# Electric multirotor spraying drone

**Who needs it, and why**
- Spraying contractors who treat terraces, orchards and trial plots that a tractor can't reach.
- They fly the machines daily and repair them in their own workshop.

**What it must do**
- Carry a 20 kg payload under the airframe, so that other equipment can follow later.
- Come with a small sprayer for spot work: at least 4.5 L, spraying at least 3.5 L/min.
- Show the pilot the flow and warn of an empty tank.
- Hover for 8 minutes at full load.
- Land under control at full load after losing one motor.

**Size and mass**
- In flight: no more than 2.5 m across, everything included.
- Packed: within 0.9 × 0.9 × 0.9 m, with no loose parts.
- Ready to fly with batteries and an empty tank: 30 kg at most.

**Loads and surroundings**
- Landing at 0.8 m/s, fully loaded, bends nothing.
- A person may lean on the outer end of an arm with 200 N.
- Outdoor work in sun, light rain and drifting crop chemicals.

**Must fit**
- The contractors' chargers for 12-cell, 44.4 V lithium packs.
- Flat-fan spray tips of standard size 110-05.

**Handling and repair**
- Batteries change and the tank fills without tools and without opening the electronics. The tank can be filled with the batteries in place.
- One person changes a damaged arm in 30 minutes with hand tools. A propeller comes off as a unit.
- Wear parts are catalogue items where possible.

**Volume**
- 200 a year.

The designer's answer:

## What 46 kg asks of the rotors

I allow 26 kg for the aircraft with batteries, so it flies at 46 kg, or 451 N. Control in gusts needs far more thrust than weight. The main choices follow from that and from the packed size.

| Choice | Taken | Alternative | Why it loses |
|---|---|---|---|
| Rotors | eight, 585 mm | six, up to about 800 mm in a 2.5 m span | With one lost, level and heading held, six leave four rotors at 113 N each; eight leave four at 80 N, one at 66 and two at 33 |
| Packing | arms fold down | fold sideways | Rotors end √(243² + 572²) = 621 mm out: over 1.2 m across |
| | | fold up | Rotors stand about 1.0 m above the floor, and thrust pulls on the latch |
| | | unplug | Loose parts |
| Batteries | under the body | on top, under the cover | Every change opens the electronics |

Six large rotors would hover on about 15 % less power, by their disc area. Landing after a motor failure matters more.

The rotors stand 815 mm from the centre. Neighbours are 624 mm apart, which leaves 39 mm between the tips.

Hover takes 56 N and an estimated 1.8 N m per rotor at 4,100 rpm. That is 1.8 × 429 rad/s = 0.77 kW at each shaft, or 6.9 kW from the batteries at 90 % efficiency. A 6215 outrunner gives 1.9 N m lastingly and 3.2 N m at its peak, for about 100 N. All eight reach 800 N, 1.8 times the weight. The propeller sits straight on the motor, without gearing.

## An arm that its own thrust holds shut

Each arm hinges in a fork between the two centre plates. The 6 mm pivot lies 17 mm below the arm's axis, so thrust presses the socket's end face against the fork's web. At 100 N the moment is 100 × 0.572 = 57 N m. The pivot and the top of the contact, 42 mm apart, carry it as 1.4 kN.

Downward loads need a catch. A sprung hook on the socket drops behind the same web, about 40 mm above the pivot. A person's 200 N plus the arm's weight gives 120 N m, so 3 kN on the hook. Its face is 4.76 × 3.5 mm, which makes 180 MPa on the web. The hook is hardened steel, as it also wears. An index plunger pins the arm a second time, both raised and folded at 84°.

The tube is 31.75 × 1.6 mm in 7075. It is weakest at the root bolt's hole: 52 N m on 0.85 cm³ is 61 MPa at peak thrust, and 121 MPa under the leaning person, before the hole's stress concentration.

The blades fold too. Each turns on a 5 mm shoulder screw between PTFE washers, and disc springs set the friction. Spinning pulls them straight.

## Batteries, tank and carrier

Two 14 Ah packs lie side by side under the body and slide out to opposite sides. A sprung pin holds each one. They store 2 × 14 × 44.4 = 1,243 Wh; 80 % of that lasts 8.6 minutes at 6.9 kW.

Below them hangs a cage of two plates and four cranked rods. It carries the 20 kg at its base. Each rod takes 50 N and leans in by 29 mm. The plates hold its ends sideways, so its cranks stray at most 3.5 mm from the line of pull: 0.18 N m on 45 mm³ is 4 MPa.

The drum tank holds about 5.4 L to the brim. Its filler sits on a shoulder behind the drum, between two arms, within reach from above with the packs in place. The floor falls at 10° to a sump with a strainer. Liquid then passes a flow meter and splits to two 2 L/min diaphragm pumps, one per nozzle. An optical probe in the floor reports an empty tank.

## Landing on bowed legs

At 0.8 m/s the aircraft brings ½ × 46 × 0.8² = 14.7 J, or 3.7 J a leg. A 17.5 × 3.2 mm leg bowed at 160 mm radius gives about 136 N/mm, so its load peaks near 1.1 kN. At the bridge, 179 mm inboard, that is 197 N m on 0.44 cm³: 450 MPa. 7075-T6 yields at about 500 MPa, a tenth more, but one side landing first isn't in the sum; 6061-T6, at about 275 MPa, would bend. Foam feet give the first 3 mm.

A hard landing multiplies the carried load about tenfold. That would take a battery tray of 4.76 mm to about its yield. The tray is therefore 6.35 mm thick: (6.35 / 4.76)² = 1.8 times the strength, for about 0.2 kg.

## Materials and processes at 200 a year

| Pieces | Material | Process | What it asks of the shape |
|---|---|---|---|
| Centre plates | 6061-T6 | laser, anodised | flat, with plain holes |
| Forks, sockets, motor mounts, leg bridges | 6061-T6 | extruded, sawn, machined | one constant section each |
| Arm tubes, skids | 7075-T6 | sawn, drilled | straight stock |
| Legs | 7075-T6 | bent | one wide bend, 5.5 % outer strain |
| Latch hook | 420 stainless | laser, hardened, ground | stock on the catching face |
| Blade clamp plates | 7075-T6 | laser, drilled | flat |
| Blades, pod halves, skid tees | PA6-GF30 | injection-moulded | draft, even walls |
| Dome | ASA, 2 mm | vacuum-formed | sides that lean in |
| Tank | HDPE | rotomoulded | rounded; fittings welded on |
| Cage plates | phenolic laminate | routed | flat |
| Cage rods; posts | 6061-T6 | bent; turned | tapped ends |
| Battery tray | 5052-H32 | laser, bent | wide bend radius |
| Controller tray | 304 stainless | laser | flat |

The yearly run needs 3,200 blades and as many pod halves, enough for moulds. Motors, speed controllers, packs, pumps, meter, probe, nozzles, hoses and radio units are bought.

## Wires and hoses

A power board between the arm roots feeds eight arms, each by a two-pole plug with a signal plug beside it. Hover draws 155 A: 78 A through each pack's 6 AWG leads and 19.4 A through each arm's 12 AWG pair. The arm looms pass above the pivots; folding bends them and slides them a little through their grommets. On the clockwise rotors two phase leads are crossed, so all speed controllers are alike.

Unfused, the paralleled packs would drive thousands of amperes into a short. Each pack is therefore ordered with a 250 A fuse in its positive, inside the case, that breaks 5 kA. It carries 370 A for 10 s: the peak draw of all eight motors, as one pack must carry them if the other drops out. Hover on one pack takes 155 / 250 = 62 % of its rating.

The flight controller stands on gel dampers above the power board. One sealed plug joins the sprayer to the body. Hoses are polyurethane, in push-in fittings.

## Building and mending it

Forks, leg bridges and landing gear go on the lower plate first, then the power board and side panels. Arms are built on the bench, pinned in and plugged in. The upper plate and electronics follow, then the sprayer, hung from the bridges by four screws. Propellers, dome and batteries come last.

To change an arm, the dome comes off by eight thumb screws and the controller tray, once its cables are unplugged, by four screws. The arm's plugs are then within reach through a 152 mm hatch. Removing the root grommet, lock plate and pivot screw frees the arm. Two arms also carry an aerial, whose cable comes off the radio. A balanced propeller leaves whole by four screws.

## Check against the brief

| Target | Verdict |
|---|---|
| 20 kg payload | By estimate the motors reach 1.8 times the weight, but the blade roots don't yet hold that; structure to be load-tested |
| 4.5 L tank | Met: about 5.4 L to the brim |
| 3.5 L/min, 110-05 tips | Tips met; pumps rated 4 L/min together, to be tested at spraying pressure |
| Flow reading, empty warning | Meter, probe and telemetry radio fitted; the pilot's display is to be tested |
| 8 minutes' hover | To be tested: 8.6 by estimate |
| Landing after motor loss | To be tested: up to 80 N a rotor takes 2.6 N m, above the lasting 1.9, and puts about 112 MPa on the present blade roots; until each arm has its own fuse, a short in one can stop all eight motors |
| 2.5 m in flight | Met: 2.215 m |
| 0.9 m cube, no loose parts | Met: about 0.76 × 0.76 × 0.75 m; the wider feet make it 0.87 × 0.87 m |
| 30 kg | Met by estimate: 26 kg |
| Landing at 0.8 m/s | Not shown: on an even landing the legs reach 450 / 500 = 90 % of their yield and the battery tray 1 / 1.8 = 56 %; stouter legs must be worked out for an uneven one, then tested |
| 200 N on an arm | Missed: it tips at 123 N, at about 149 N with the tank full, and at 85 N with the batteries out. Strength to be tested; sums above |
| Weather and chemicals | To be tested |
| 44.4 V chargers | Met in cell count and voltage; the charging plug is to be matched |
| Batteries and filling without tools | Met: each pack slides out once its plug and its pin are pulled by hand; the 63 mm filler has a hand-turned cap, clear of the packs |
| Arm change in 30 minutes | To be tested; the root grommet lies 100 mm beyond the hatch's edge, under the upper plate |
| Propeller off as a unit | Met: four M3 screws free it whole |
| Catalogue wear parts | Met for motors, pumps, bushes and nozzles; blades, latch hooks and foam feet are our own; catalogue folding blades must be tried before moulds are ordered |
| 200 a year | Met by the processes chosen |

Weak spots that stay open:
- The hover power rests on an estimated torque; above about 7.5 kW it would miss the 8 minutes. Even at 6.9 kW the motors have almost no lasting torque to spare. It must be measured before release; beyond 1.9 N m they must be larger.
- The blade roots are too thin. At peak thrust each blade carries 50 N, centred about 200 mm from the rotor's axis. Its root, 23 × 5.4 mm at 40 mm, sees 50 × 0.16 = 8 N m on about 57 mm³: 140 MPa in bending before centrifugal relief. Moist PA6-GF30 breaks near 115 MPa, and a thrown blade can injure. The new thickness must be worked out together with the fold, as the folded blade comes to rest against the hub and clamp plates near its root. It must then pass endurance and overspeed runs behind a guard.
- Folded arms reach below the skids, so the emptied aircraft must be lifted or set on a trestle. Whether the contractors can do that in the field is still to be asked.
- The grommets don't seal between a loom's wires: splash-proof, not hose-proof.
- The nozzles hang 21 mm above flat ground, and a landing takes about 11 mm of that. Shorter lances or taller feet must keep them off stones.
- Without payload, 200 N on an arm's end tips the aircraft: 200 × 0.508 = 102 N m outside the skid, against 255 × 0.245 = 62 N m. Four corner feet, 420 mm out on all sides and clear of the folding arms, must replace the skids, on stouter legs whose landing sum is redone: even without the 8 kg of batteries, 177 × 0.420 = 74 N m then holds against 200 × 0.333 = 67 N m on the rotor's axis, but not against 200 × 0.379 = 76 N m at the pod's rim. Their reach and weight must be worked out for that too.
- There is no wired stop; pulling the battery plugs isolates the motors. The pilot's radio disarms them first, so that nobody reaches under turning rotors. What stops them on the ground if the radio fails is yet to be settled.
- Peak thrust on a single pack, whose fuse must hold, is to be tested. Its 370 A also exceed the plug's lasting 150 A and the cells' 14 × 25 = 350 A. Even hover's 155 A are too much for the plug: it must be larger, and the cells good for 370 / 14 = 26.4 C.
- Both packs feed every arm, so a short in one arm or its speed controller can blow both main fuses and stop all eight motors in flight. Each arm's positive needs its own fuse on the power board: 60 A carries the arm's peak of 370 / 8 = 46 A and should melt well before the packs' 250 A. That order is to be tested.

The thicker blade roots, the corner feet on stouter legs, the arm fuses, the larger battery plugs with stronger cells and the higher nozzles are not in the model that follows. All of them hold up its release.

design.py (build123d, millimetres) builds the pieces and their assembly, and ends with product, the parts list, where each made piece names the folder of its shop programs. Its other words: bodies: what moves as one, the first standing still; joins: how the copies of a body hold; joints: a tree, each at 0 in the pose drawn; stops: copies that meet at the end of a range; springs: their two ends; order: each copy with the way it comes from, and how far; show: about six seconds of the product at work; carries: the load of its use; yearly: how many are made in a year; spec: the ratings, loads, sizes and flows of such a product; drives: what moves each axis; tools: tool points with their payload; balances: it walks, flies, swims or balances; harnesses: wires and cables with their ends, holds and runs, cut to length. Part 1 of 3:

FILE: design.py
"""Eight-rotor spraying drone with folding arms, folding blades and a caged drum tank."""
import math

from build123d import *


# ---- Layout ----
ARMS = 8
FIRST_ARM = 22.5  # degrees from +x; the arms count anticlockwise from above
ARM_Z = 430  # arm axes above the floor
ROTOR_R = 815
ROOT_R = 235  # the face on which a raised arm bears; far enough out for the side arms to fold over the skids
PROP_ANGLES = (82, -38, 15, 20, -28, 50, -25, -8)  # from +x

# ---- Fasteners ----
PITCH = {3: 0.5, 4: 0.7, 5: 0.8}
CLEAR = {3: 3.4, 4: 4.5, 5: 5.5}
CAP_HEAD = {4: (7, 4, 3)}  # ISO 4762: across, high, key
BUTTON_HEAD = {3: (5.7, 1.65, 2), 4: (7.6, 2.2, 2.5), 5: (9.5, 2.75, 3)}  # ISO 7380
LOCKNUT = {3: (5.5, 2.4, 4), 4: (7, 3.2, 5), 5: (8, 4.7, 6.2)}  # ISO 10511: flats, hexagon, overall
SHOULDER_THREAD, SHOULDER_NECK = {5: (4, 8), 6: (5, 9.5)}, 2  # shoulder screws: thread, its length with the neck
NUT_WASHER = 1.6  # keeps a nut off that neck
SINK = 2.24  # ISO 10642: head over thread
PLUNGER_D, PLUNGER_PITCH, PLUNGER_L, PLUNGER_PIN, PLUNGER_TRAVEL, PLUNGER_KNOB = 10, 1, 7, 7, 7, 25  # GN 822 index plunger

# ---- Centre body ----
PLATE_R, PLATE_T, PLATE_GAP = 186, 2.28, 50
LOWER_Z = ARM_Z - PLATE_GAP / 2 - PLATE_T
UPPER_Z = ARM_Z + PLATE_GAP / 2
TOP_Z = UPPER_Z + PLATE_T
HATCH_D, PORT_D, PORT_R = 152, 24, 110  # the power board lifts out through the hatch; cable ways
LEAD_AT, LEAD_HOLE, LEAD_BORE = (144, -8), 22, 18  # battery leads
PAYLOAD_AT, PAYLOAD_HOLE, PAYLOAD_BORE = (142, -30), 8, 5  # payload cable
PILLAR_AT, PILLAR_TIE_Z = (136.5, -22), 426  # the cables that leave the body are tied to a pillar
EAR_R, EAR_W, EAR_BLEND = 195, 18, 6  # the dome's fixing ears, one between each pair of arms
CLINCH_D, CLINCH_L = 7.14, 6  # hole and length of an M4 self-clinching standoff
SEAL_T, SEAL_GAP, SEAL_W = 5.5, CLINCH_L - PLATE_T, 7  # soft closed-cell EPDM, 15 kPa at 25 %; the standoffs stop the dome with it squeezed by a third
DOME_WALL = 2  # as formed
DOME_LINE = ((181, 0), (177, 16), (165, 37), (147, 58), (123, 72), (86, 77), (0, 79))  # radius, height
PANEL_T, PANEL_AT, PANEL_GROOVE = 2, 158, 2.5  # side walls between the forks
PANEL_H = PLATE_GAP - 0.4
PANEL_Z = LOWER_Z + PLATE_T + PANEL_H / 2

# ---- Hinge: x runs out along the arm from ROOT_R, z from the arm's axis ----
PIVOT_X, PIVOT_Z, PIVOT_D = 8, -17, 6
FOLD, SIDE_FOLD = 90, 85.1  # the four side arms come to rest on the skid tees
FORK_W, FORK_GAP, FORK_BACK, FORK_NOSE = 50, 40.5, 84, 16
FORK_SLOPE, WAIST_X, WAIST_L, WAIST_H, WAIST_R = (11, 30), -28, 16, 38, 12
STOP_WEB, SEAL_WEB, SEAL_WEB_X = 8.5, 3, -55
CATCH_X, CATCH_Z, CATCH_W, CATCH_CUTTER = -8, 20.5, 7, 6.35  # the hook's milled seat behind the stop web
FORK_SCREWS = [(x, y) for x in (-79, -63) for y in (-20, 20)]
FORK_BOSS, FORK_THREAD = 9.4, 11
FORK_CABLE_D, FORK_GROMMET_D, FORK_GROMMET_BORE = 24, 20, 10.2  # the loom slides as the arm folds
SOCKET_W, SOCKET_TOP, SOCKET_BLOCK, SOCKET_L = 38, 20.5, 32, 74
KNUCKLE_R, SOCKET_CABLE_D, SOCKET_MOUTH, SOCKET_FLOOR = 10, 22, 1.5, 29
GLAND_X, GLAND_L, GLAND_BORE = 24, 8, 9.6  # grips the loom inside the socket
BARREL_D, BOLT_FLATS, FLAT_R, FLAT_L, SLIT_W = 37, 35.4, 6, 9, 2.4
ROOT_BOLT_X, ROOT_SLIT = 62, 26
LUG_W, LUG_TOP, CHANNEL_W, CHANNEL_Z = 16, 29.5, 5.2, 19  # the latch's lugs
BUSH_D, BUSH_L, BUSH_FLANGE, BUSH_T = 8, 8, 12, 1
LOCK_R, LOCK_HOLE, LOCK_DEPTH, LOCK_FOLD = 18, PLUNGER_PIN + 0.2, 4, 84  # a plunger pins the arm, raised or folded
LOCK_T, LOCK_RIM, LOCK_SCREW, LOCK_THREAD = 4.76, 8.5, (-STOP_WEB / 2, 3), 9  # its plate, on the pivot screw and one screw in the stop web
PIVOT_L, LEAD_IN = 55, 0.5

# ---- Latch, in the hinge's coordinates ----
LATCH_X, LATCH_Z, LATCH_T, LATCH_PIN, LATCH_HOLE = 12, 24, 4.76, 4, 4.2  # the hook has its 0.1 of play on the pin
HOOK_X, HOOK_Z, HOOK_RELIEF, LATCH_TOP, TAIL_X, TAIL_Z = CATCH_X - 0.02, 21.5, 0.9, 33.5, 42, 25
THUMB_X, THUMB_Z, THUMB_L, THUMB_T = 57, 39, 10, 5  # the tail stays above the lugs until the hook is free
SPRING_X, SPRING_Z, SPRING_D, SPRING_WIRE, SPRING_L, SPRING_FREE, SPRING_SEAT = 25, 13, 4.5, 0.7, 13.5, 17.5, 4.8
LATCH_OPEN = round(math.degrees(math.atan2(TAIL_Z - LATCH_Z, TAIL_X - LATCH_X)
                                + math.asin((LATCH_Z - BARREL_D / 2) / math.hypot(TAIL_X - LATCH_X, TAIL_Z - LATCH_Z))), 1)

# ---- Arm and pod: x runs out along the arm from the rotor's axis ----
TUBE_D, TUBE_WALL = 31.75, 1.6
TUBE_BORE = TUBE_D + 0.1
TUBE_END, TIP_BOLT_X = -24, -36
TUBE_START = ROOT_R + SOCKET_FLOOR
TUBE_L = ROTOR_R + TUBE_END - TUBE_START
TUBE_HOLES = (ROOT_BOLT_X - SOCKET_FLOOR, TUBE_L + TIP_BOLT_X - TUBE_END)
ARM_BOLT, ARM_BOLT_L, ARM_HOLE = 5, 35, 5.1  # shoulder screws: the nut closes the slit barrel, and seats before it can crush the tube
RING_X, RING_T, RING_SLIT = (200, 380), 8, 1.5  # foam rings keep the loom from rattling in the tube; from the root
MOUNT_BACK, MOUNT_STEP, MOUNT_RING_END, MOUNT_FRONT = -58, -29, -22, 20
MOUNT_RING_D, MOUNT_CABLE_D, MOUNT_SLIT = 37.6, 27, 27
TABLE_W, TABLE_Z, MOTOR_Z = 56, 14, 19  # the mount's table
MOTOR_D, MOTOR_H, MOTOR_FOOT, MOTOR_SQUARE = 69, 32, 5.5, 25  # 6215 outrunner
STATOR_D, STATOR_H, BELL_TOP, SEAT_D, SEAT_PCD, SPIGOT_D = 62, 15, 23.5, 30, 20, 6  # the propeller's seat is tall enough for the blade screws' ends
SHAFT_D, BEARING_D, BEARING_W, BEARING_Z = 10, 19, 5, (1.5, 16)  # two 6800 bearings
PHASE_X = 30  # where the leads enter the motor's foot
ESC_BACK, ESC_FRONT, ESC_W, ESC_H, ESC_EAR = -19, 16, 38, 22, 2
POD_POST_Y, POD_POST_L, POD_SCREW_Y = 23.5, 30, 40
POD_WALL = 2
COWL_LINE = ((50, 0), (48.5, 10), (45, 20), (38, 34))  # radius, height
BOWL_LINE = ((50, 0), (48.8, -11), (45, -20), (36, -24))
SPOUT = (9, 5, 9, 2.5)  # drain under the pod: root radius, tip radius, length, bore radius
VENT_R, VENT_L, VENT_W, VENTS = 23.5, 19, 4, 5  # cooling air for motor and controller, on each side of the bowl's floor
NECK = ((-34, 25), (-62, 20.8))  # x, radius
NECK_LEAN = 5  # of its mouth, where the mould shuts off

# ---- Propeller ----
PROP_D = 585
BLADE_PIVOT, BLADE_PIN, BLADE_PIN_L, BLADE_HOLE = 25, 5, 16, 9  # the hole takes a bronze bush
CLAMP_T, CLAMP_W, CLAMP_HUB, CLAMP_HOLE, KEY_HOLE = 2.28, 18, 32, 5.1, 6.5
WASHER_D, WASHER_BORE, WASHER_T, ROOT_T, ROOT_D, ROOT_WEB = 15, 5.3, 1.2, 8, 26, 6
DISC_D, DISC_BORE, DISC_T, DISC_H = 10, 5.2, 0.4, 0.7  # DIN 2093 B: the nut seats on the shoulder, and two discs press the root with 175 N
BLADE_Z = MOTOR_H + CLAMP_T + WASHER_T + ROOT_T / 2  # above the motor's foot
BLADE_EDGE = 0.9
BLADE_ROWS = (  # from the pivot, chord, thickness, pitch angle, sweep, rise
    (6, 21, 5.4, 0, 0, 0), (15, 23, 5.4, 2, 0, 0), (28, 31, 5, 13, -2, -1), (45, 46, 4.5, 21, -5, -2),
    (68, 55, 4.3, 21, -6, -2.5), (100, 52, 4, 18.5, -5, -1.5), (140, 44, 3.4, 15.5, -3, 0), (185, 35, 2.8, 13, -2, 1),
    (225, 26, 2.2, 11.5, -2, 2), (252, 18, 1.7, 10.5, -3, 2.7), (PROP_D / 2 - BLADE_PIVOT, 8, 1.3, 10, -5, 3))
BLADE_FOLD = (-122, 145.4)  # toward the trailing edge, toward the leading edge

# ---- Aerials ----
AERIAL_ARMS, AERIAL_X, AERIAL_Y, AERIAL_D, AERIAL_H = (4, 7), 24, 14.5, 18, 58
AERIAL_FOOT, AERIAL_STUD, AERIAL_THREAD = 10, 6.5, 8
COAX_HOLE, COAX_BORE = 8, 2

# ---- Landing gear ----
TRACK, LEG_Y, SKID_Z = 490, 133, 14
LEG_D, LEG_WALL, LEG_BOW, LEG_TOP_Z = 17.462, 3.2, 160, 360
LEG_FOOT_Z, LEG_END_X, LEG_BOLT_Z, LEG_SCREW_X, CROSS_HOLE = 22, 14, 40, 30, 4.2
SKID_D, SKID_WALL, SKID_L = 15.875, 1.6, 660
FOOT_D, FOOT_L = 2 * SKID_Z, 175
GRIP_D, GRIP_L = 23, 74
FOOT_WALL, GRIP_WALL = 6.5, 3.2  # both stretch onto their tubes
TEE_L, TEE_D, TEE_NECK_D, TEE_H, TEE_PADS, TEE_PAD_D, TEE_DRAFT = 42, 22, 23.6, 38, 24.4, 9, 0.5
TEE_PLAY, TEE_FLOOR, TEE_HEEL = 0.25, 4, 2  # the neck ends short, so that the foam feet give 3 mm before a tee lands
BRIDGE_L, BRIDGE_RING, BRIDGE_WEB, BRIDGE_CORE, BRIDGE_BORE = 132, 25, 9, 15, 17.6
BRIDGE_FLANGE, BRIDGE_FLANGE_T, LEG_SCREW_L = 43, 5, 55

# ---- Batteries ----
PACK_L, PACK_W, PACK_H, PACK_Z = 260, 112, 66, 328  # PACK_Z: the tray's top
RAIL_W, RAIL_T, RAIL_PLAY = 15, 2.5, 0.5
PACK_Y = PACK_W / 2 + RAIL_PLAY + RAIL_T
PACK_SOCKET = (30, 18)  # y from the centre line, height
TRAY_T, TRAY_L, TRAY_EAR, TRAY_SCREW_X = 6.35, 216, 30, 55
TRAY_W = 4 * PACK_Y
TRAY_Z = PACK_Z - TRAY_T
BUMPER_D, BUMPER_T, BUMPER_Y, BUMPER_Z = 10, 3, 15, 16
STOP_W, STOP_H, STOP_X, TRAY_BEND = 50, 36, PACK_L / 2 + BUMPER_T, 9.6
TRAY_WINDOW = (130, 70)
GATE_X, GATE_Y, GATE_EAR = (PACK_L + PLUNGER_PIN) / 2 + 0.5, 28, 26  # a plunger springs up behind each pack once it is home
KEEPER_L, KEEPER_W, KEEPER_H, KEEPER_RAMP = 100, 10, 8, 30  # a sponge strip keeps each pack down on its rails

# ---- Tank and cage ----
BASE_Z, BASE_W, CAGE_T, DECK_W, CAGE_CORNER = 95, 246, 4, 206, 9  # BASE_Z: the base's top
BASE_REAR, HAND_D, HAND_L = 188, 100, 36  # the base's bowed rear edge; the hatch for a hand to reach sump and probe
ROD_D, ROD_WALL, ROD_XY, ROD_LEAN, ROD_END, ROD_BEND, ROD_THREAD = 7.938, 1.9, 114, 12, 22, 40, 14
TANK_D, TANK_WALL, TANK_Z, TANK_H, TANK_ROUND = 218, 3, 131, 141, 8
TANK_STEP, TANK_SPIGOT, TANK_FOOT_ROUND = 9, 209, 6
FLOOR_FALL, FLOOR_FLAT = 14, 52  # the floor falls at 10 degrees to the sump
SKIRT_WALL, SKIRT_SUNK, SKIRT_GROOVE, SKIRT_HOLE = 3, 1, 4, 16
SKIRT_H = TANK_Z + TANK_STEP - BASE_Z + SKIRT_SUNK
BREATHER, BREATHER_D, BREATHER_HOLE = (-49, -55), 38, 48  # its neck clocks the tank in the deck
FILLER, FILLER_D = (0, 215), 63  # behind the drum, open to the sky between arms 2 and 3
CHUTE_W, CHUTE_H, CHUTE_FALL, CHUTE_BLEND = 90, 50, 8, 8  # the tank's shoulder under the filler; its floor's fall in degrees
CAP_NECK_H, CAP_THREAD, CAP_PITCH, CAP_SEAT = 30, 12, 3, 4  # a neck's hole in the tank is CAP_SEAT under its thread
PAD_T, PAD_FREE, PAD_D, PAD_HOLE = 4, 6, 96, 50
DECK_Z = TANK_Z + TANK_H + PAD_T
ROD_H = DECK_Z - BASE_Z
ROD_SET = (ROD_H - 2 * ROD_END) * math.tan(math.radians(ROD_LEAN))
POST_XY = ROD_XY - ROD_SET / math.sqrt(2)
POST_AF, POST_STUD, POST_THREAD = 11.112, 25, 11
POST_H = TRAY_Z - DECK_Z - CAGE_T
PLUG_AT, PLUG_D, PLUG_EAR = (138, -14), 16, 32
PLUG_UP, PLUG_L, PLUG_POT = 4, 32, 24  # the plug above the deck, the socket's potted back below it

# ---- Sump, pumps and nozzles; heights from the base's top ----
HOSE_Z, TANK_HOSE, SUCTION_HOSE, NOZZLE_HOSE = 11, (10, 7), (8, 5.5), (6, 4)  # outside, bore
SUMP_Z = TANK_Z - FLOOR_FALL - BASE_Z
SUMP_D, SUMP_L, SUMP_REACH, SUMP_BOSS, MESH_D = 38, 35, 31, 14, 22
PROBE_TURN, PROBE_R, PROBE_L, PROBE_TIP = -45, 50, 12, 13  # in the tank's floor: its prism falls dry while the sump is still full
PROBE_BOSS_D, PROBE_BOSS_H = 20, 4
PUMP_X, PUMP_Y, PUMP_W, PUMP_HEAD, PUMP_MOTOR, PUMP_L, PUMP_REACH, PUMP_SCREWS = 42, 142, 48, 45, 38, 120, 34, 34
PUMP_SOCKET = (27, 62)  # behind the motor's axis, height
METER_Y, METER_L, METER_BODY, METER_H, METER_SCREWS = 160, 64, (30, 36), 37, (-10, 10)
TEE_REACH, FITTING_D, FITTING_L = 14, 10, 7  # probe, tee, elbows and nozzles have M10x1 threads
NOZZLE_HOLES, ELBOW_REACH, ELBOW_STUB, NOZZLE_L = ((76, -20), (-20, 76)), 12, 17, 14
LANCE_D, LANCE_WALL, LANCE_L = 5, 1, 50  # stiff nylon in compression fittings, which keep the fan across the line of flight
LANCE_GRIP = 4.94  # a nut and its ferrule as one piece
LANCE_END = FITTING_L - ELBOW_STUB - LANCE_L
BAY_THREAD = 8

# ---- Boards and modules ----
POWER_FLATS, POWER_T, POWER_HOLE_R, BOARD_POST, BOARD_HOLE = 136, 2, 62, 6, 3.2
STANDOFF_AF, STANDOFF_THREAD, DAMPER_THREAD = 5.5, 8, 4.5
SIGNAL_Y, PACK_PADS, PACK_HOLE = 15, (16, 18), 5.2  # a signal socket beside each arm's socket; the battery leads' pads
FEED_AT, LINK_R, LINK_TURN = (28, 24), 37, 140  # the regulators' sockets, and the controller's
POWER_Z = LOWER_Z + PLATE_T + BOARD_POST
FC_L, FC_W, FC_T, FC_HOLES, FC_CORNER = 100, 70, 1.6, (80, 60), 4
FC_PORTS = {"5 V": (-38, -18), "link": (-39, 10), "12 V": (38, 14), "sprayer": (38, 4), "satellite": (0, 29), "radio": (0, -29)}
# The steel tray and its board, 0.26 kg on 6 N/mm of gel, swing at 24 Hz: a third of the rotors' speed
DAMPER_H, DAMPERS, SHELF_L, SHELF_W, SHELF_CORNER, SHELF_WINDOW = 15, (160, 56), 176, 76, 8, (18, 36)
SHELF_WINDOW_X = 64
SHELF_Z = TOP_Z + DAMPER_H
FC_Z = SHELF_Z + PLATE_T + BOARD_POST
REGULATOR, REGULATOR_X = (34, 56, 16), 116
RADIO, RADIO_Y, GNSS_Y = (64, 40, 14), -110, 108
TIE_MOUNT_AT, TIE_MOUNT_H = (56, -100), 3.3
VOLTS, ARM_AMPS, PHASE_AMPS, PUMP_AMPS = 44.4, 19.4, 26, 1.7  # hovering at full load, and spraying

UP = (Align.CENTER, Align.CENTER, Align.MIN)
DOWN = (Align.CENTER, Align.CENTER, Align.MAX)
FLIP = Rot(180, 0, 0)
TO_X, TO_Y = Rot(0, 90, 0), Rot(-90, 0, 0)  # turn +z that way


# ---- Places ----
def arm_angle(k):
    return FIRST_ARM + k * 360 / ARMS


def on_arm(k, radius):
    return Pos(0, 0, ARM_Z) * Rot(0, 0, arm_angle(k)) * Pos(radius, 0, 0)


def point(place, x=0, y=0, z=0):
    return [round(v, 3) for v in (place * Pos(x, y, z)).position]


def way(place, x=0, y=0, z=0):
    return [round(v, 6) for v in (place * Pos(x, y, z)).position - place.position]


def grid(dx, dy):
    return [(sx * dx / 2, sy * dy / 2) for sx in (-1, 1) for sy in (-1, 1)]


def ring(radius, count=4, start=45):
    return [tuple(point(Rot(0, 0, start + k * 360 / count), radius)[:2]) for k in range(count)]


EACH = range(ARMS)
ROOTS = [on_arm(k, ROOT_R) for k in EACH]
TIPS = [on_arm(k, ROTOR_R) for k in EACH]
MOTORS = [tip * Pos(0, 0, MOTOR_Z) for tip in TIPS]
ROTORS = [MOTORS[k] * Rot(0, 0, PROP_ANGLES[k] - arm_angle(k)) for k in EACH]
BLADES = [rotor * Rot(0, 0, turn) * Pos(BLADE_PIVOT, 0, BLADE_Z) for rotor in ROTORS for turn in (0, 180)]
PANELS = [Pos(0, 0, PANEL_Z) * Rot(0, 0, k * 360 / ARMS) * Pos(PANEL_AT - PANEL_T / 2, 0, 0) * TO_X for k in EACH]
AERIAL_PANELS = (5, 7)
AERIALS = [ROOTS[k] * Pos(AERIAL_X, y, SOCKET_TOP) for k, y in zip(AERIAL_ARMS, (AERIAL_Y, -AERIAL_Y))]
HALF_TURNS = [Rot(0, 0, 0), Rot(0, 0, 180)]
QUARTERS = [Rot(0, 0, 45 + 90 * k) for k in range(4)]
SKIDS = [turn * Pos(TRACK / 2, 0, 0) for turn in HALF_TURNS]
LEGS = [skid * Pos(0, y, 0) for skid in SKIDS for y in (-LEG_Y, LEG_Y)]
SKID_ENDS = [skid * turn * Pos(0, SKID_L / 2, SKID_Z) * TO_Y for skid in SKIDS for turn in HALF_TURNS]
TIE_MOUNTS = [Pos(side * TIE_MOUNT_AT[0], TIE_MOUNT_AT[1], TOP_Z) * Rot(0, 0, 90 - side * 45) for side in (-1, 1)]
LOCK_PLATES = [root * Pos(0, -FORK_W / 2, 0) * FLIP * TO_Y for root in ROOTS]  # x and y on a plate are the hinge's x and z
LOCKS = [plate * Pos(PIVOT_X + LOCK_R, PIVOT_Z, LOCK_T) for plate in LOCK_PLATES]
GATES = [turn * Pos(GATE_X, GATE_Y, TRAY_Z) * FLIP for turn in HALF_TURNS]
BAY = Pos(0, 0, BASE_Z)
PUMPS = [BAY * Pos(x, PUMP_Y, 0) for x in (PUMP_X, -PUMP_X)]
NOZZLES = [BAY * Pos(*at) * turn for at, turn in zip(NOZZLE_HOLES, HALF_TURNS)]
FLOOR_SLOPE = math.degrees(math.atan2(2 * FLOOR_FALL, TANK_SPIGOT - FLOOR_FLAT))
PROBE_PORT = Rot(0, 0, PROBE_TURN) * Pos(0, FLOOR_FLAT / 2, -FLOOR_FALL) * Rot(FLOOR_SLOPE, 0, 0) * Pos(0, PROBE_R - FLOOR_FLAT / 2, 0) * FLIP
PROBE = Pos(0, 0, TANK_Z) * PROBE_PORT * Pos(0, 0, PROBE_BOSS_H)
SPLIT_Y = METER_Y + METER_L / 2 + TEE_REACH

FORK_HOLES = [tuple(point(root, x, y)[:2]) for root in ROOTS for x, y in FORK_SCREWS]
BRIDGE_HOLES = [(x, y) for x, y in FORK_HOLES if abs(x) < BRIDGE_L / 2]
LOCK_HOLES = [tuple(point(Pos(PIVOT_X, PIVOT_Z) * Rot(0, 0, turn), LOCK_R)[:2]) for turn in (0, LOCK_FOLD)]  # x, z
BAY_HOLES = [tuple(point(pump, *at)[:2]) for pump in PUMPS for at in grid(PUMP_SCREWS, PUMP_SCREWS)] + [(x, METER_Y) for x in METER_SCREWS]
SKIRT_PORTS = [Rot(0, 0, turn) * Pos(0, TANK_D / 2, SKIRT_SUNK + HOSE_Z) * TO_Y
               for turn in (0, PROBE_TURN, *[math.degrees(math.asin(2 * x / (TANK_D - SKIRT_WALL))) for x in (-PUMP_X, PUMP_X)])]
TANK_PORTS = ((Pos(*FILLER, TANK_H), FILLER_D), (Pos(*BREATHER, TANK_H), BREATHER_D), (Pos(0, 0, -FLOOR_FALL) * FLIP, SUMP_D), (PROBE_PORT, PROBE_BOSS_D))
EARS = ring(EAR_R, ARMS)
LEAD_HOLES, PILLARS = ([tuple(point(turn, *at)[:2]) for turn in HALF_TURNS] for at in (LEAD_AT, PILLAR_AT))
HALF_PITCH = math.radians(180 / ARMS)
GROOVE_X = (PANEL_AT - FORK_W / 2 * math.sin(HALF_PITCH)) / math.cos(HALF_PITCH) - ROOT_R
PANEL_L = round(2 * ((GROOVE_X + ROOT_R) * math.sin(HALF_PITCH) - FORK_W / 2 * math.cos(HALF_PITCH) + PANEL_GROOVE) - 0.6, 1)


# ---- Centre body ----
def eared_disc():
    """The outline that the upper plate and the dome's flange share."""
    with BuildSketch() as outline:
        Circle(PLATE_R)
        for turn in range(0, 180, 360 // ARMS):
            SlotCenterToCenter(2 * EAR_R, EAR_W, rotation=turn)
        roots = [v for v in outline.vertices() if abs(math.hypot(v.X, v.Y) - PLATE_R) < 0.01]
        fillet(roots, EAR_BLEND)
    return outline.sketch


def make_lower_plate():
    with BuildPart() as plate:
        Cylinder(PLATE_R, PLATE_T, align=UP)
        with Locations(*FORK_HOLES):
            Hole(CLEAR[4] / 2)
        with Locations(*ring(POWER_HOLE_R), *PILLARS):
            Hole(CLEAR[3] / 2)
        with Locations(*LEAD_HOLES):
            Hole(LEAD_HOLE / 2)
        with Locations(PAYLOAD_AT):
            Hole(PAYLOAD_HOLE / 2)
    return plate.part


def make_upper_plate():
    outline = eared_disc()
    with BuildPart() as plate:
        extrude(outline, PLATE_T)
        Hole(HATCH_D / 2)
        with Locations(*FORK_HOLES):
            Hole(CLEAR[4] / 2)
        with Locations(*ring(PORT_R)):
            Hole(PORT_D / 2)
        with Locations(*EARS):
            Hole(CLINCH_D / 2)
        with Locations(*grid(*DAMPERS), *PILLARS):
            Hole(CLEAR[3] / 2)
    return plate.part


def make_side_panel():
    with BuildPart() as panel:
        Box(PANEL_H, PANEL_L, PANEL_T, align=UP)
    return panel.part


def make_aerial_panel():
    with BuildPart() as panel:
        Box(PANEL_H, PANEL_L, PANEL_T, align=UP)
        Hole(COAX_HOLE / 2)
    return panel.part


def inset_line(line, wall):
    """A turned shell's line, from its widest point on, moved in by the wall."""
    side = math.copysign(1, line[-1][1])
    moved = [(line[0][0] - wall, line[0][1])]
    for before, (r, z), after in zip(line, line[1:], (*line[2:], line[-1])):
        along = (Vector(after) - Vector(before)).normalized()
        moved.append((max(r - side * wall * along.Y, 0), z + side * wall * along.X))
    return moved


def dome_body(wall=0):
    line = inset_line(DOME_LINE, wall)
    with BuildPart() as body:
        with BuildSketch(Plane.XZ):
            with BuildLine():
                Spline(*line, tangents=((-0.1, 1), (-1, 0)))
                Polyline(line[-1], (0, 0), line[0])
            make_face()
        revolve(axis=Axis.Z)
    return body.part


def make_dome():
    outline, skin, room = eared_disc(), dome_body(), dome_body(DOME_WALL)
    with BuildPart() as dome:
        extrude(outline, DOME_WALL)
        add(skin)
        add(room, mode=Mode.SUBTRACT)
        with Locations(*EARS):
            Hole(CLEAR[4] / 2)
    return dome.part


def make_dome_seal():
    with BuildPart() as seal:
        Cylinder(PLATE_R, SEAL_T, align=UP)
        Hole(PLATE_R - SEAL_W)
    return seal.part


# ---- Hinge ----
def fork_section():
    """The extruded section, seen from above."""
    with BuildSketch() as section:
        with Locations(((FORK_NOSE - FORK_BACK) / 2, 0)):
            Rectangle(FORK_NOSE + FORK_BACK, FORK_W)
            Rectangle(FORK_NOSE + FORK_BACK, FORK_GAP, mode=Mode.SUBTRACT)
        with Locations((-STOP_WEB / 2, 0)):
            Rectangle(STOP_WEB, FORK_W)
        with Locations((SEAL_WEB_X + SEAL_WEB / 2, 0)):
            Rectangle(SEAL_WEB, FORK_W)
        with Locations(*FORK_SCREWS):
            Circle(FORK_BOSS / 2)
        for side in (-1, 1):
            with Locations((GROOVE_X, side * FORK_W / 2)):
                Rectangle(PANEL_T + 0.4, 2 * PANEL_GROOVE, rotation=side * 180 / ARMS, mode=Mode.SUBTRACT)
    return section.sketch


def fork_side():
    """The cheeks' outline, seen along the pivot."""
    top = PLATE_GAP / 2
    with BuildSketch() as side:
        Polygon((-FORK_BACK, -top), (FORK_NOSE, -top), (FORK_NOSE, top - FORK_SLOPE[1]),
                (FORK_NOSE - FORK_SLOPE[0], top), (-FORK_BACK, top), align=None)
        fillet(side.vertices().group_by(Axis.Y)[0].sort_by(Axis.X)[-1], FORK_NOSE - PIVOT_X)
        with Locations(*[(WAIST_X, edge * (WAIST_H / 2 + WAIST_R)) for edge in (-1, 1)]):
            SlotCenterToCenter(WAIST_L, 2 * WAIST_R, mode=Mode.SUBTRACT)
    return side.sketch


def make_hinge_fork():
    section, side = fork_section(), Plane.XZ * fork_side()
    with BuildPart() as fork:
        extrude(section, PLATE_GAP / 2, both=True)
        extrude(side, FORK_W, both=True, mode=Mode.INTERSECT)
        with Locations(Pos(PIVOT_X, 0, PIVOT_Z) * TO_Y):
            Hole(PIVOT_D / 2)
        with Locations(Plane.XZ.offset(FORK_W / 2)), Locations(LOCK_SCREW):
            Hole(4 / 2, LOCK_THREAD)
        with Locations(TO_X):
            Hole(FORK_CABLE_D / 2, STOP_WEB + 1)
            Hole(FORK_GROMMET_D / 2)
        with BuildSketch(Plane.XY.offset(CATCH_Z)), Locations((CATCH_X - CATCH_CUTTER / 2, 0)):
            SlotCenterToCenter(CATCH_W, CATCH_CUTTER, rotation=90)
        extrude(amount=PLATE_GAP, mode=Mode.SUBTRACT)
        for face in (Plane.XY.offset(PLATE_GAP / 2), Plane.XY.offset(-PLATE_GAP / 2)):
            with Locations(face), Locations(*FORK_SCREWS):
                Cylinder(4 / 2, 2 * FORK_THREAD, mode=Mode.SUBTRACT)
    return fork.part


def lock_outline():
    with BuildSketch() as outline:
        Polygon((PIVOT_X, PIVOT_Z), LOCK_HOLES[0], LOCK_SCREW, align=None)
        offset(amount=LOCK_RIM)
        with Locations(LOCK_SCREW):
            Circle(CLEAR[4] / 2, mode=Mode.SUBTRACT)
    return outline.sketch


def make_lock_plate():
    outline = lock_outline()
    with BuildPart() as plate:
        extrude(outline, LOCK_T)
        with Locations((PIVOT_X, PIVOT_Z)):
            Hole((PIVOT_D + 0.1) / 2)
        with Locations(LOCK_HOLES[0]):
            Hole(PLUNGER_D / 2)
    return plate.part


def socket_section():
    """The extruded section, seen along the arm."""
    with BuildSketch() as section:
        with Locations((0, -PLATE_GAP / 2)):
            RectangleRounded(SOCKET_W, SOCKET_TOP + PLATE_GAP / 2, 1.5, align=(Align.CENTER, Align.MIN))
        RectangleRounded(LUG_W, LUG_TOP, 1, align=(Align.CENTER, Align.MIN))
        with Locations((0, CHANNEL_Z)):
            Rectangle(CHANNEL_W, LUG_TOP, align=(Align.CENTER, Align.MIN), mode=Mode.SUBTRACT)
        Circle(SOCKET_CABLE_D / 2, mode=Mode.SUBTRACT)
    return section.sketch


def turned_away(mouth, shoulder, floor):
    """What the lathe takes from a tube socket along x: all round the barrel, and the bore with its lead-in."""
    lead, big = math.copysign(LEAD_IN, shoulder - mouth), 2 * BARREL_D
    r, bore = BARREL_D / 2, TUBE_BORE / 2
    with BuildPart() as chips:
        with BuildSketch(Plane.XY):
            for corners in (((mouth, r - LEAD_IN), (mouth + lead, r), (shoulder, r), (shoulder, big), (mouth, big)),
                            ((mouth, 0), (floor, 0), (floor, bore), (mouth + lead, bore), (mouth, bore + LEAD_IN))):
                Polygon(*corners[::1 if lead > 0 else -1], align=None)
        revolve(axis=Axis.X)
    return chips.part


def make_arm_socket():
    section, chips = Plane.YZ * socket_section(), turned_away(SOCKET_L, SOCKET_BLOCK, SOCKET_FLOOR)
    with BuildPart() as socket:
        extrude(section, SOCKET_L)
        add(chips, mode=Mode.SUBTRACT)
        with BuildSketch(Plane.XZ):
            with Locations((0, -PLATE_GAP / 2)):
                Rectangle(2 * KNUCKLE_R, 2 * KNUCKLE_R)
            with Locations((KNUCKLE_R, KNUCKLE_R - PLATE_GAP / 2)):
                Circle(KNUCKLE_R, mode=Mode.SUBTRACT)
            with Locations(*[(ROOT_BOLT_X, side * (BOLT_FLATS / 2 + FLAT_R)) for side in (-1, 1)]):
                SlotCenterToCenter(FLAT_L, 2 * FLAT_R)  # seats of the cross bolt and its nut
        extrude(amount=SOCKET_W, both=True, mode=Mode.SUBTRACT)
        with BuildSketch(Plane.XZ), Locations((SOCKET_L, 0)):
            SlotOverall(2 * ROOT_SLIT, SLIT_W)
        extrude(amount=SOCKET_W, mode=Mode.SUBTRACT)
        with Locations(Pos(PIVOT_X, 0, PIVOT_Z) * TO_Y):
            Hole(BUSH_D / 2)
        with Locations(Plane.XZ.offset(SOCKET_W / 2)), Locations(*LOCK_HOLES):
            Hole(LOCK_HOLE / 2, LOCK_DEPTH)
        with Locations(Pos(LATCH_X, 0, LATCH_Z) * TO_Y):
            Hole(LATCH_PIN / 2)
        with Locations((ROOT_BOLT_X, 0)):
            Hole(ARM_HOLE / 2)
        with Locations(TO_X):
            Cone(SOCKET_CABLE_D / 2 + SOCKET_MOUTH, SOCKET_CABLE_D / 2, SOCKET_MOUTH, align=UP, mode=Mode.SUBTRACT)  # the loom bends over this edge
        with Locations((SPRING_X, 0, SPRING_Z)):
            Cylinder(SPRING_SEAT / 2, LUG_TOP, align=UP, mode=Mode.SUBTRACT)
        with Locations(*[(AERIAL_X, y, SOCKET_TOP) for y in (-AERIAL_Y, AERIAL_Y)]):
            Hole(5 / 2, AERIAL_THREAD)
    return socket.part


def latch_outline(stock=0):
    """About its pin: the hook with its ramp, the heel that rests in the channel, the spring's notch, the thumb tail. Stock lies on the hook's face."""
    over, seat, notch = PLATE_GAP / 2 + 0.5, SPRING_Z + SPRING_L, SPRING_SEAT / 2 + 0.2
    corners = ((HOOK_X - 6, HOOK_Z + 4), (HOOK_X - 2, HOOK_Z), (HOOK_X + stock, HOOK_Z), (HOOK_X + stock, over), (1.5, over),
               (3, CHANNEL_Z), (7, CHANNEL_Z), (10, CHANNEL_Z + 0.6), (14, CHANNEL_Z + 0.8), (19, TAIL_Z),
               (SPRING_X - notch, TAIL_Z), (SPRING_X - notch, seat), (SPRING_X + notch, seat), (SPRING_X + notch, TAIL_Z),
               (TAIL_X, TAIL_Z), (THUMB_X - THUMB_L, THUMB_Z - THUMB_T - 2), (THUMB_X, THUMB_Z - THUMB_T), (THUMB_X, THUMB_Z),
               (SOCKET_BLOCK, LATCH_TOP), (HOOK_X - 6, LATCH_TOP))
    with BuildSketch() as outline:
        Polygon(*[(x - LATCH_X, z - LATCH_Z) for x, z in corners], align=None)
        fillet(outline.vertices().sort_by(Axis.Y)[-5:], 2)
        with Locations((HOOK_X + 0.4 - LATCH_X, over + 0.4 - LATCH_Z)):
            Circle(HOOK_RELIEF, mode=Mode.SUBTRACT)
    return outline.sketch


def make_latch():
    outline = latch_outline()
    with BuildPart() as latch:
        extrude(outline, LATCH_T)
        Hole(LATCH_HOLE / 2)
    return latch.part


def tube(d, wall, length):
    with BuildPart() as stock:
        Cylinder(d / 2, length, align=UP)
        Hole(d / 2 - wall)
    return stock.part


def make_latch_spring():
    return tube(SPRING_D, SPRING_WIRE, SPRING_L)


# ---- Arm and pod ----
def make_arm_tube():
    with BuildPart() as arm:
        with BuildSketch(Plane.YZ):
            Circle(TUBE_D / 2)
            Circle(TUBE_D / 2 - TUBE_WALL, mode=Mode.SUBTRACT)
        extrude(amount=TUBE_L)
        with Locations(Pos(TUBE_HOLES[0], 0, 0), Pos(TUBE_HOLES[1], 0, 0) * TO_Y):
            Hole(ARM_HOLE / 2)
    return arm.part


def make_loom_ring():
    """Slit, to clip over the loom."""
    d = TUBE_D - 2 * TUBE_WALL + 0.8
    with BuildPart() as foam:
        Cylinder(d / 2, RING_T, align=UP)
        Hole(GLAND_BORE / 2)
        Box(d, RING_SLIT, RING_T, align=(Align.MAX, Align.CENTER, Align.MIN), mode=Mode.SUBTRACT)
    return foam.part


def mount_section():
    """The extruded section, seen along the arm."""
    with BuildSketch() as section:
        Circle(MOUNT_RING_D / 2)
        with Locations((0, (TABLE_Z + MOTOR_Z) / 2)):
            RectangleRounded(TABLE_W, MOTOR_Z - TABLE_Z, 0.8)
        Circle(MOUNT_CABLE_D / 2, mode=Mode.SUBTRACT)
    return section.sketch


def make_motor_mount():
    section, chips = Plane.YZ.offset(MOUNT_BACK) * mount_section(), turned_away(MOUNT_BACK, MOUNT_STEP, TUBE_END)
    with BuildPart() as mount:
        extrude(section, MOUNT_FRONT - MOUNT_BACK)
        add(chips, mode=Mode.SUBTRACT)
        with Locations((MOUNT_RING_END, 0, TABLE_Z)):
            Box(TABLE_W, 2 * TABLE_W, TABLE_W, align=(Align.MIN, Align.CENTER, Align.MAX), mode=Mode.SUBTRACT)  # room for the controller
        with BuildSketch(), Locations((MOUNT_BACK, 0)):
            SlotOverall(2 * MOUNT_SLIT, SLIT_W)
        extrude(amount=-BARREL_D, mode=Mode.SUBTRACT)
        with BuildSketch(), Locations(*[(TIP_BOLT_X, side * (BOLT_FLATS / 2 + FLAT_R)) for side in (-1, 1)]):
            SlotCenterToCenter(FLAT_L, 2 * FLAT_R)  # seats of the cross bolt and its nut
        extrude(amount=FLAT_R, both=True, mode=Mode.SUBTRACT)
        with Locations(Pos(TIP_BOLT_X, 0, 0) * TO_Y):
            Hole(ARM_HOLE / 2)
        with Locations(Pos(0, 0, TABLE_Z) * FLIP), Locations(*grid(MOTOR_SQUARE, MOTOR_SQUARE)):
            CounterSinkHole(CLEAR[4] / 2, 4 * SINK / 2, counter_sink_angle=90)
        with Locations(*ring(POD_POST_Y, 2, 90)):
            Hole(3 / 2)
    return mount.part


def pod_half(line, wall=0):
    """One half of the pod with its neck, solid; with a wall, the room inside it."""
    upper = line[-1][1] > 0
    curve = inset_line(line, wall)
    curve[-1] = (line[-1][0] - 1.1 * wall, line[-1][1]) if upper else (line[-1][0], line[-1][1] + wall)
    end = curve[-1][1]
    root, tip, long, _ = SPOUT
    spout = [(0, end)] if upper else [(root - wall, end), (tip - wall, end - long), (0, end - long)]
    (x0, r0), (x1, r1) = NECK
    with BuildPart() as half:
        with BuildSketch(Plane.XZ):
            with BuildLine():
                Spline(*curve, tangents=((-0.06, 1), (-0.55, 1)) if upper else ((-0.05, -1), (-1, 0)))
                Polyline(curve[-1], *spout, (0, 0), curve[0])
            make_face()
        revolve(axis=Axis.Z)
        with BuildSketch(Plane.XY):
            Polygon((x1, 0), (x0, 0), (x0, r0 - wall), (x1, r1 - wall), align=None)
        revolve(axis=Axis.X if upper else -Axis.X, revolution_arc=180)
        with Locations(Pos(x1, 0, 0) * Rot(0, NECK_LEAN if upper else -NECK_LEAN, 0)):
            Box(r0, 2 * r0, 2 * r0, align=(Align.MAX, Align.CENTER, Align.CENTER), mode=Mode.SUBTRACT)
    return half.part


def cowl_room():
    """All that the core leaves empty inside the cowl."""
    room = pod_half(COWL_LINE, POD_WALL)
    with BuildPart() as core:
        add(room)
        with Locations(*ring(POD_SCREW_Y, 2, 90)):
            Cone(2.7, 3.2, COWL_LINE[-1][1], align=UP, mode=Mode.SUBTRACT)  # screw bosses
            Cone(1.2, 1, 19, align=UP)  # pilots for 2.9 tapping screws
    return core.part


def make_pod_cowl():
    skin, room = pod_half(COWL_LINE), cowl_room()
    with BuildPart() as cowl:
        add(skin)
        add(room, mode=Mode.SUBTRACT)
    return cowl.part


BOWL_SEATS = [(x, y, z) for radius, z in ((POD_SCREW_Y, 0), (POD_POST_Y, TABLE_Z - ESC_EAR - POD_POST_L)) for x, y in ring(radius, 2, 90)]


def bowl_skin():
    """The bowl's outside, with the wells of its four screws."""
    body = pod_half(BOWL_LINE)
    with BuildPart() as skin:
        add(body)
        with Locations(*BOWL_SEATS), Locations((0, 0, -POD_WALL)):
            Cone(3.6, 3.2, 24, align=DOWN, mode=Mode.SUBTRACT)
    return skin.part


def bowl_room():
    """All that the core leaves empty inside the bowl."""
    room = pod_half(BOWL_LINE, POD_WALL)
    with BuildPart() as core:
        add(room)
        with Locations(*BOWL_SEATS):
            Cone(5.2, 4.7, 26, align=DOWN, mode=Mode.SUBTRACT)
            Cylinder(CLEAR[3] / 2, POD_WALL, align=DOWN)
        with Locations((0, 0, BOWL_LINE[-1][1] - SPOUT[2])):
            Cylinder(SPOUT[3], POD_WALL, align=UP)
        with BuildSketch(Plane.XY.offset(BOWL_LINE[-1][1])):
            for start in (-60, 120):
                with PolarLocations(VENT_R, VENTS, start, 120, endpoint=True):
                    SlotOverall(VENT_L, VENT_W)
        extrude(amount=POD_WALL)
    return core.part


def make_pod_bowl():
    skin, room = bowl_skin(), bowl_room()
    with BuildPart() as bowl:
        add(skin)
        add(room, mode=Mode.SUBTRACT)
    return bowl.part


# ---- Propeller ----
def hub_outline():
    """What the plates under and over the blades share."""
    with BuildSketch() as outline:
        SlotCenterToCenter(2 * BLADE_PIVOT, CLAMP_W)
        Circle(CLAMP_HUB / 2)
        fillet([v for v in outline.vertices() if abs(v.X) < CLAMP_HUB / 2], 8)
    return outline.sketch


def make_hub_plate():
    outline = hub_outline()
    with BuildPart() as plate:
        extrude(outline, CLAMP_T)
        Hole(SPIGOT_D / 2)
        with Locations(*ring(SEAT_PCD / 2)):
            Hole(CLEAR[3] / 2)
        with Locations(*ring(BLADE_PIVOT, 2, 0)):
            Hole(CLAMP_HOLE / 2)
    return plate.part


def make_clamp_plate():
    outline = hub_outline()
    with BuildPart() as plate:
        extrude(outline, CLAMP_T)
        with Locations((0, 0), *ring(SEAT_PCD / 2)):
            Hole(KEY_HOLE / 2)  # the balancer's mandrel and the hub screws pass through
        with Locations(*ring(BLADE_PIVOT, 2, 0)):
            Hole(CLAMP_HOLE / 2)
    return plate.part


def blade_body(hand):
    """Along +x from the pivot, without its hole. Hand 1 turns anticlockwise from above, -1 clockwise."""
    edge = BLADE_EDGE / 2
    with BuildPart() as body:
        for x, chord, thick, pitch, sweep, rise in BLADE_ROWS:
            camber = 0.03 * chord * min(pitch / 7, 1)
            with BuildSketch(Plane.YZ.offset(x) * Pos(hand * sweep, rise) * Rot(0, 0, hand * pitch)):
                with BuildLine():
                    for side in (1, -1):
                        Spline([(hand * chord * along, camber * (1 - 4 * along ** 2) + side * (edge + full * (thick / 2 - edge)))
                                for along, full in ((0.5, 0), (0.38, 0.7), (0.15, 1), (-0.2, 0.68), (-0.5, 0))])
                        Line((side * chord / 2, -edge), (side * chord / 2, edge))
                make_face()
        loft()
        Cylinder(ROOT_D / 2, ROOT_WEB, rotation=(0, 0, 180))
        Cylinder(WASHER_D / 2, ROOT_T)
    return body.part


def blade(hand):
    body = blade_body(hand)
    with BuildPart() as piece:
        add(body)
        Hole(BLADE_HOLE / 2)
    return piece.part


def make_propeller_blade_cw():
    return blade(-1)


def make_propeller_blade_ccw():
    return blade(1)


# ---- Landing gear ----
def make_leg():
    """From the floor under its skid; it bows in toward -x."""
    with BuildPart() as leg:
        with BuildLine(Plane.XZ):
            FilletPolyline((0, LEG_FOOT_Z), (0, LEG_TOP_Z), (LEG_END_X - TRACK / 2, LEG_TOP_Z), radius=LEG_BOW)
        with BuildSketch(Plane.XY.offset(LEG_FOOT_Z)):
            Circle(LEG_D / 2)
            Circle(LEG_D / 2 - LEG_WALL, mode=Mode.SUBTRACT)
        sweep()
        with Locations(Pos(0, 0, LEG_BOLT_Z) * TO_X, Pos(LEG_SCREW_X - TRACK / 2, 0, LEG_TOP_Z)):
            Cylinder(CROSS_HOLE / 2, 2 * LEG_D, mode=Mode.SUBTRACT)
    return leg.part


def make_skid():
    with BuildPart() as skid:
        with BuildSketch(Plane.XZ):
            Circle(SKID_D / 2)
            Circle(SKID_D / 2 - SKID_WALL, mode=Mode.SUBTRACT)
        extrude(amount=SKID_L / 2, both=True)
        with Locations(*[Pos(0, y, 0) * TO_X for y in (-LEG_Y, LEG_Y)]):
            Hole(CROSS_HOLE / 2)
    return skid.part


def tee_skin():
    with BuildPart() as skin:
        Cylinder(TEE_D / 2, TEE_L, rotation=(90, 0, -90))
        with Locations((0, 0, TEE_HEEL)):
            Cylinder(TEE_NECK_D / 2, TEE_H - TEE_HEEL, align=UP, rotation=(0, 0, 90))
            Sphere(TEE_NECK_D / 2, arc_size2=0, align=DOWN, rotation=(0, 0, 90))
        with Locations(TO_X, Pos(0, 0, LEG_BOLT_Z - SKID_Z) * TO_X):
            Cylinder(TEE_PAD_D / 2, TEE_PADS)
    return skin.part


def tee_cores():
    """The drafted bores: the skid's from both ends, and the leg's."""
    cores = []
    for place, d, deep in ((TO_Y, SKID_D, TEE_L / 2), (FLIP * TO_Y, SKID_D, TEE_L / 2),
                           (Pos(0, 0, TEE_FLOOR), LEG_D, TEE_H - TEE_FLOOR)):
        r = (d + TEE_PLAY) / 2
        with BuildPart() as core, Locations(place):
            Cone(r, r + deep * math.tan(math.radians(TEE_DRAFT)), deep, align=UP)
        cores.append(core.part)
    return cores


def make_skid_tee():
    skin, cores = tee_skin(), tee_cores()
    with BuildPart() as tee:
        add(skin)
        add(cores, mode=Mode.SUBTRACT)
        with Locations(TO_X, Pos(0, 0, LEG_BOLT_Z - SKID_Z) * TO_X):
            Hole(CROSS_HOLE / 2)
    return tee.part


def make_foot_sleeve():
    return tube(FOOT_D, FOOT_WALL, FOOT_L)


def make_leg_sleeve():
    return tube(GRIP_D, GRIP_WALL, GRIP_L)


def bridge_section():
    """The extruded section, seen along the legs' ends; the flange points away from the batteries."""
    low, top = PACK_Z - LEG_TOP_Z, LOWER_Z - LEG_TOP_Z
    with BuildSketch() as section:
        Circle(BRIDGE_RING / 2)
        with Locations((0, (low + top) / 2)):
            Rectangle(BRIDGE_WEB, top - low)
        with Locations((0, top)):
            Rectangle(BRIDGE_FLANGE, BRIDGE_FLANGE_T, align=(Align.MIN, Align.MAX))
        fillet([v for v in section.vertices() if abs(abs(v.X) - BRIDGE_WEB / 2) < 0.01 and low < v.Y < top], 3)
        Circle(BRIDGE_CORE / 2, mode=Mode.SUBTRACT)
    return section.sketch


def make_leg_bridge():
    section, low = Plane.YZ * bridge_section(), PACK_Z - LEG_TOP_Z
    with BuildPart() as bridge:
        extrude(section, BRIDGE_L / 2, both=True)
        with Locations(TO_X):
            Hole(BRIDGE_BORE / 2)
        with Locations(*[(x, y - LEG_Y) for x, y in BRIDGE_HOLES if y > 0]):
            Hole(CLEAR[4] / 2)
        with Locations((-LEG_SCREW_X, 0, low), (LEG_SCREW_X, 0, low)):
            Cylinder(4 / 2, LEG_SCREW_L + 2, align=UP, mode=Mode.SUBTRACT)
            Cylinder(CROSS_HOLE / 2, -low, align=UP, mode=Mode.SUBTRACT)
        with Locations((-TRAY_SCREW_X, 0, low), (TRAY_SCREW_X, 0, low)):
            Cylinder(4 / 2, -low, align=UP, mode=Mode.SUBTRACT)
    return bridge.part


# ---- Battery tray, tank and cage ----
def tray_floor(reach):
    """The tray in the flat, with its two stops running out to reach."""
    with BuildSketch() as floor:
        RectangleRounded(TRAY_L, TRAY_W, 8)
        with GridLocations(2 * TRAY_SCREW_X, 0, 2, 1):
            RectangleRounded(TRAY_EAR, 2 * LEG_Y + 16, 6)
        for turn in HALF_TURNS:
            with Locations(turn * Pos(-reach / 2, PACK_Y)):
                Rectangle(reach, STOP_W)
            with Locations(turn * Pos(GATE_X / 2, GATE_Y)):
                SlotCenterToCenter(GATE_X, GATE_EAR)
        with GridLocations(0, 2 * PACK_Y, 1, 2):
            RectangleRounded(*TRAY_WINDOW, 12, mode=Mode.SUBTRACT)
        with Locations(*grid(2 * TRAY_SCREW_X, 2 * LEG_Y)):
            Circle(CLEAR[4] / 2, mode=Mode.SUBTRACT)
    return floor.sketch


def make_battery_tray():
    floor, start, outer = tray_floor(STOP_X - TRAY_BEND), TRAY_BEND - STOP_X, TRAY_BEND + TRAY_T
    with BuildPart() as tray:
        extrude(floor, TRAY_T)
        for turn in HALF_TURNS:
            with BuildSketch(Plane(turn * Pos(start, PACK_Y, outer) * Plane.XZ.location)):
                Circle(outer)
                Circle(TRAY_BEND, mode=Mode.SUBTRACT)
                Rectangle(outer, outer, align=Align.MAX, mode=Mode.INTERSECT)
                with Locations((-outer, 0)):
                    Rectangle(TRAY_T, STOP_H - outer, align=Align.MIN)
            extrude(amount=STOP_W / 2, both=True)
        with Locations((0, 0, TRAY_T)), Locations(*grid(2 * POST_XY, 2 * POST_XY)):
            CounterSinkHole(CLEAR[4] / 2, 4 * SINK / 2, counter_sink_angle=90)
        with Locations((GATE_X, GATE_Y), (-GATE_X, -GATE_Y)):
            Hole(PLUNGER_D / 2)
    return tray.part


def make_pack_rail():
    with BuildPart() as rail:
        with BuildSketch(Plane.YZ):
            Rectangle(RAIL_W, RAIL_T, align=Align.MIN)
            Rectangle(RAIL_T, RAIL_W, align=Align.MIN)
        extrude(amount=TRAY_L / 2, both=True)
    return rail.part


def make_pack_keeper():
    """Both ends are cut to a ramp for the pack's nose."""
    with BuildPart() as keeper:
        with BuildSketch(Plane.XZ):
            Trapezoid(KEEPER_L, KEEPER_H, KEEPER_RAMP)
        extrude(amount=KEEPER_W / 2, both=True)
    return keeper.part

def make_cage_base():
    half = BASE_W / 2
    with BuildPart() as base:
        with BuildSketch() as outline:
            with BuildLine():
                Polyline((-half, half), (-half, -half), (half, -half), (half, half))
                ThreePointArc((half, half), (0, BASE_REAR), (-half, half))
            make_face()
            fillet(outline.vertices(), CAGE_CORNER)
            with Locations(Rot(0, 0, PROBE_TURN) * Pos(0, HAND_L / 2)):
                SlotCenterToCenter(HAND_L, HAND_D, rotation=90, mode=Mode.SUBTRACT)
        extrude(amount=-CAGE_T)
        with BuildSketch():
            Circle((TANK_D - SKIRT_WALL + SKIRT_GROOVE) / 2)
            Circle((TANK_D - SKIRT_WALL - SKIRT_GROOVE) / 2, mode=Mode.SUBTRACT)
        extrude(amount=-SKIRT_SUNK, mode=Mode.SUBTRACT)
        with Locations(*grid(2 * ROD_XY, 2 * ROD_XY)):
            Hole(CLEAR[5] / 2)
        with Locations(*BAY_HOLES):
            Hole(CLEAR[3] / 2)
        with Locations(*NOZZLE_HOLES):
            Hole((FITTING_D + 0.5) / 2)
    return base.part


def make_cage_deck():
    with BuildPart() as deck:
        with BuildSketch() as outline:
            RectangleRounded(DECK_W, DECK_W, CAGE_CORNER)
            with Locations((PLUG_AT[0] / 2, PLUG_AT[1])):
                SlotCenterToCenter(PLUG_AT[0], PLUG_EAR)
            fillet([v for v in outline.vertices() if abs(v.X - DECK_W / 2) < 0.01 and abs(v.Y - PLUG_AT[1]) < PLUG_EAR], EAR_BLEND)
        extrude(amount=CAGE_T)
        with Locations(*grid(2 * POST_XY, 2 * POST_XY)):
            Hole(CLEAR[5] / 2)
        with Locations(BREATHER):
            Hole(BREATHER_HOLE / 2)
        with Locations(PLUG_AT):
            Hole((PLUG_D + 0.4) / 2)
    return deck.part


def make_cage_rod():
    """Stands on the base and leans in toward -x; both ends are tapped M5."""
    with BuildPart() as rod:
        with BuildLine(Plane.XZ):
            FilletPolyline((0, 0), (0, ROD_END), (-ROD_SET, ROD_H - ROD_END), (-ROD_SET, ROD_H), radius=ROD_BEND)
        with BuildSketch():
            Circle(ROD_D / 2)
            Circle(ROD_D / 2 - ROD_WALL, mode=Mode.SUBTRACT)
        sweep()
        with Locations((0, 0, 0), (-ROD_SET, 0, ROD_H)):
            Cylinder(5 / 2, 2 * ROD_THREAD, mode=Mode.SUBTRACT)
    return rod.part


def make_cage_post():
    with BuildPart() as post:
        with BuildSketch():
            RegularPolygon(POST_AF / 2, 6, major_radius=False)
        extrude(amount=POST_H)
        Hole(5 / 2, ROD_THREAD)
        with Locations((0, 0, POST_H)):
            Hole(4 / 2, POST_THREAD)
    return post.part


def chute_body(wall):
    """The shoulder that carries the filler, from the drum's axis outward."""
    with BuildPart() as chute:
        with BuildSketch(Plane.XY.offset(TANK_H - wall)), Locations((0, FILLER[1] / 2)):
            SlotCenterToCenter(FILLER[1], CHUTE_W - 2 * wall, rotation=90)
        extrude(amount=-TANK_H)
        split(bisect_by=Plane(Pos(0, TANK_D / 2, TANK_H - CHUTE_H) * Rot(CHUTE_FALL, 0, 0)).offset(wall))
        fillet(chute.faces().sort_by(Axis.Z)[0].edges(), TANK_ROUND - wall)
    return chute.part


def tank_body(wall=0):
    """The drum with its shoulder, solid; with a wall, the room inside it."""
    r, spigot, top, chute = TANK_D / 2 - wall, TANK_SPIGOT / 2 - wall, TANK_H - wall, chute_body(wall)
    rim = wall * (1 - 2 * FLOOR_FALL / (TANK_SPIGOT - FLOOR_FLAT))
    with BuildPart() as body:
        with BuildSketch(Plane.XZ) as half:
            Polygon((0, wall - FLOOR_FALL), (FLOOR_FLAT / 2, wall - FLOOR_FALL), (spigot, rim), (spigot, TANK_STEP + wall), (r, TANK_STEP + wall),
                    (r, top), (0, top), align=None)
            for corner, radius in (((spigot, rim), TANK_FOOT_ROUND - wall), ((spigot, TANK_STEP + wall), wall)):
                if radius:
                    fillet(half.vertices().sort_by_distance(corner)[0], radius)
        revolve(axis=Axis.Z)
        add(chute)
        fillet([edge for edge in body.edges() if edge.center().Y > r / 2 and TANK_H / 2 < edge.center().Z < top - 1
                and abs(math.hypot(edge.center().X, edge.center().Y) - r) < 0.01], CHUTE_BLEND + wall)
        fillet(body.faces().sort_by(Axis.Z)[-1].edges(), TANK_ROUND - wall)
    return body.part


def make_tank():
    skin, room = tank_body(), tank_body(TANK_WALL)
    with BuildPart() as tank:
        add(skin)
        add(room, mode=Mode.SUBTRACT)
        for at, d in TANK_PORTS:
            with Locations(at):
                Hole((d - CAP_SEAT) / 2, 2 * TANK_WALL)
    return tank.part


def make_tank_pad():
    return tube(PAD_D, (PAD_D - PAD_HOLE) / 2, PAD_FREE)


def make_pump_skirt():
    with BuildPart() as skirt:
        Cylinder(TANK_D / 2, SKIRT_H, align=UP)
        Hole(TANK_D / 2 - SKIRT_WALL)
        with Locations(*SKIRT_PORTS):
            Hole(SKIRT_HOLE / 2, 2 * SKIRT_WALL)  # three hoses and the probe's lead
    return skirt.part


def make_lance():
    return tube(LANCE_D, LANCE_WALL, LANCE_L)


# ---- Boards ----
def make_power_board():
    with BuildPart() as board:
        with BuildSketch():
            RegularPolygon(POWER_FLATS / 2, ARMS, major_radius=False)
        extrude(amount=POWER_T)
        with Locations(*ring(POWER_HOLE_R)):
            Hole(BOARD_HOLE / 2)
        with Locations(*grid(*PACK_PADS)):
            Hole(PACK_HOLE / 2)
    return board.part


def make_flight_controller():
    with BuildPart() as board:
        with BuildSketch():
            RectangleRounded(FC_L, FC_W, FC_CORNER)
        extrude(amount=FC_T)
        with Locations(*grid(*FC_HOLES)):
            Hole(BOARD_HOLE / 2)
    return board.part


def make_controller_tray():
    with BuildPart() as tray:
        with BuildSketch():
            RectangleRounded(SHELF_L, SHELF_W, SHELF_CORNER)
            with Locations(*ring(SHELF_WINDOW_X, 2, 0)):
                RectangleRounded(*SHELF_WINDOW, 5, mode=Mode.SUBTRACT)
        extrude(amount=PLATE_T)
        with Locations(*grid(*DAMPERS), *grid(*FC_HOLES)):
            Hole(CLEAR[3] / 2)
    return tray.part


# ---- Standard parts ----
def headed_screw(d, length, across, high, key, rounding):
    with BuildPart() as screw:
        Cylinder(across / 2, high, align=UP)
        fillet(screw.edges().group_by(Axis.Z)[-1], rounding)
        Cylinder(d / 2, length, align=DOWN)
        chamfer(screw.edges().group_by(Axis.Z)[0], 0.12 * d)
        with BuildSketch(Plane.XY.offset(high)):
            RegularPolygon(key / 2, 6, major_radius=False)
        extrude(amount=-0.55 * high, mode=Mode.SUBTRACT)
    return screw.part


def make_cap_screw(d, length):
    return headed_screw(d, length, *CAP_HEAD[d], 0.1 * d)


def make_button_screw(d, length):
    return headed_screw(d, length, *BUTTON_HEAD[d], 0.85 * BUTTON_HEAD[d][1])
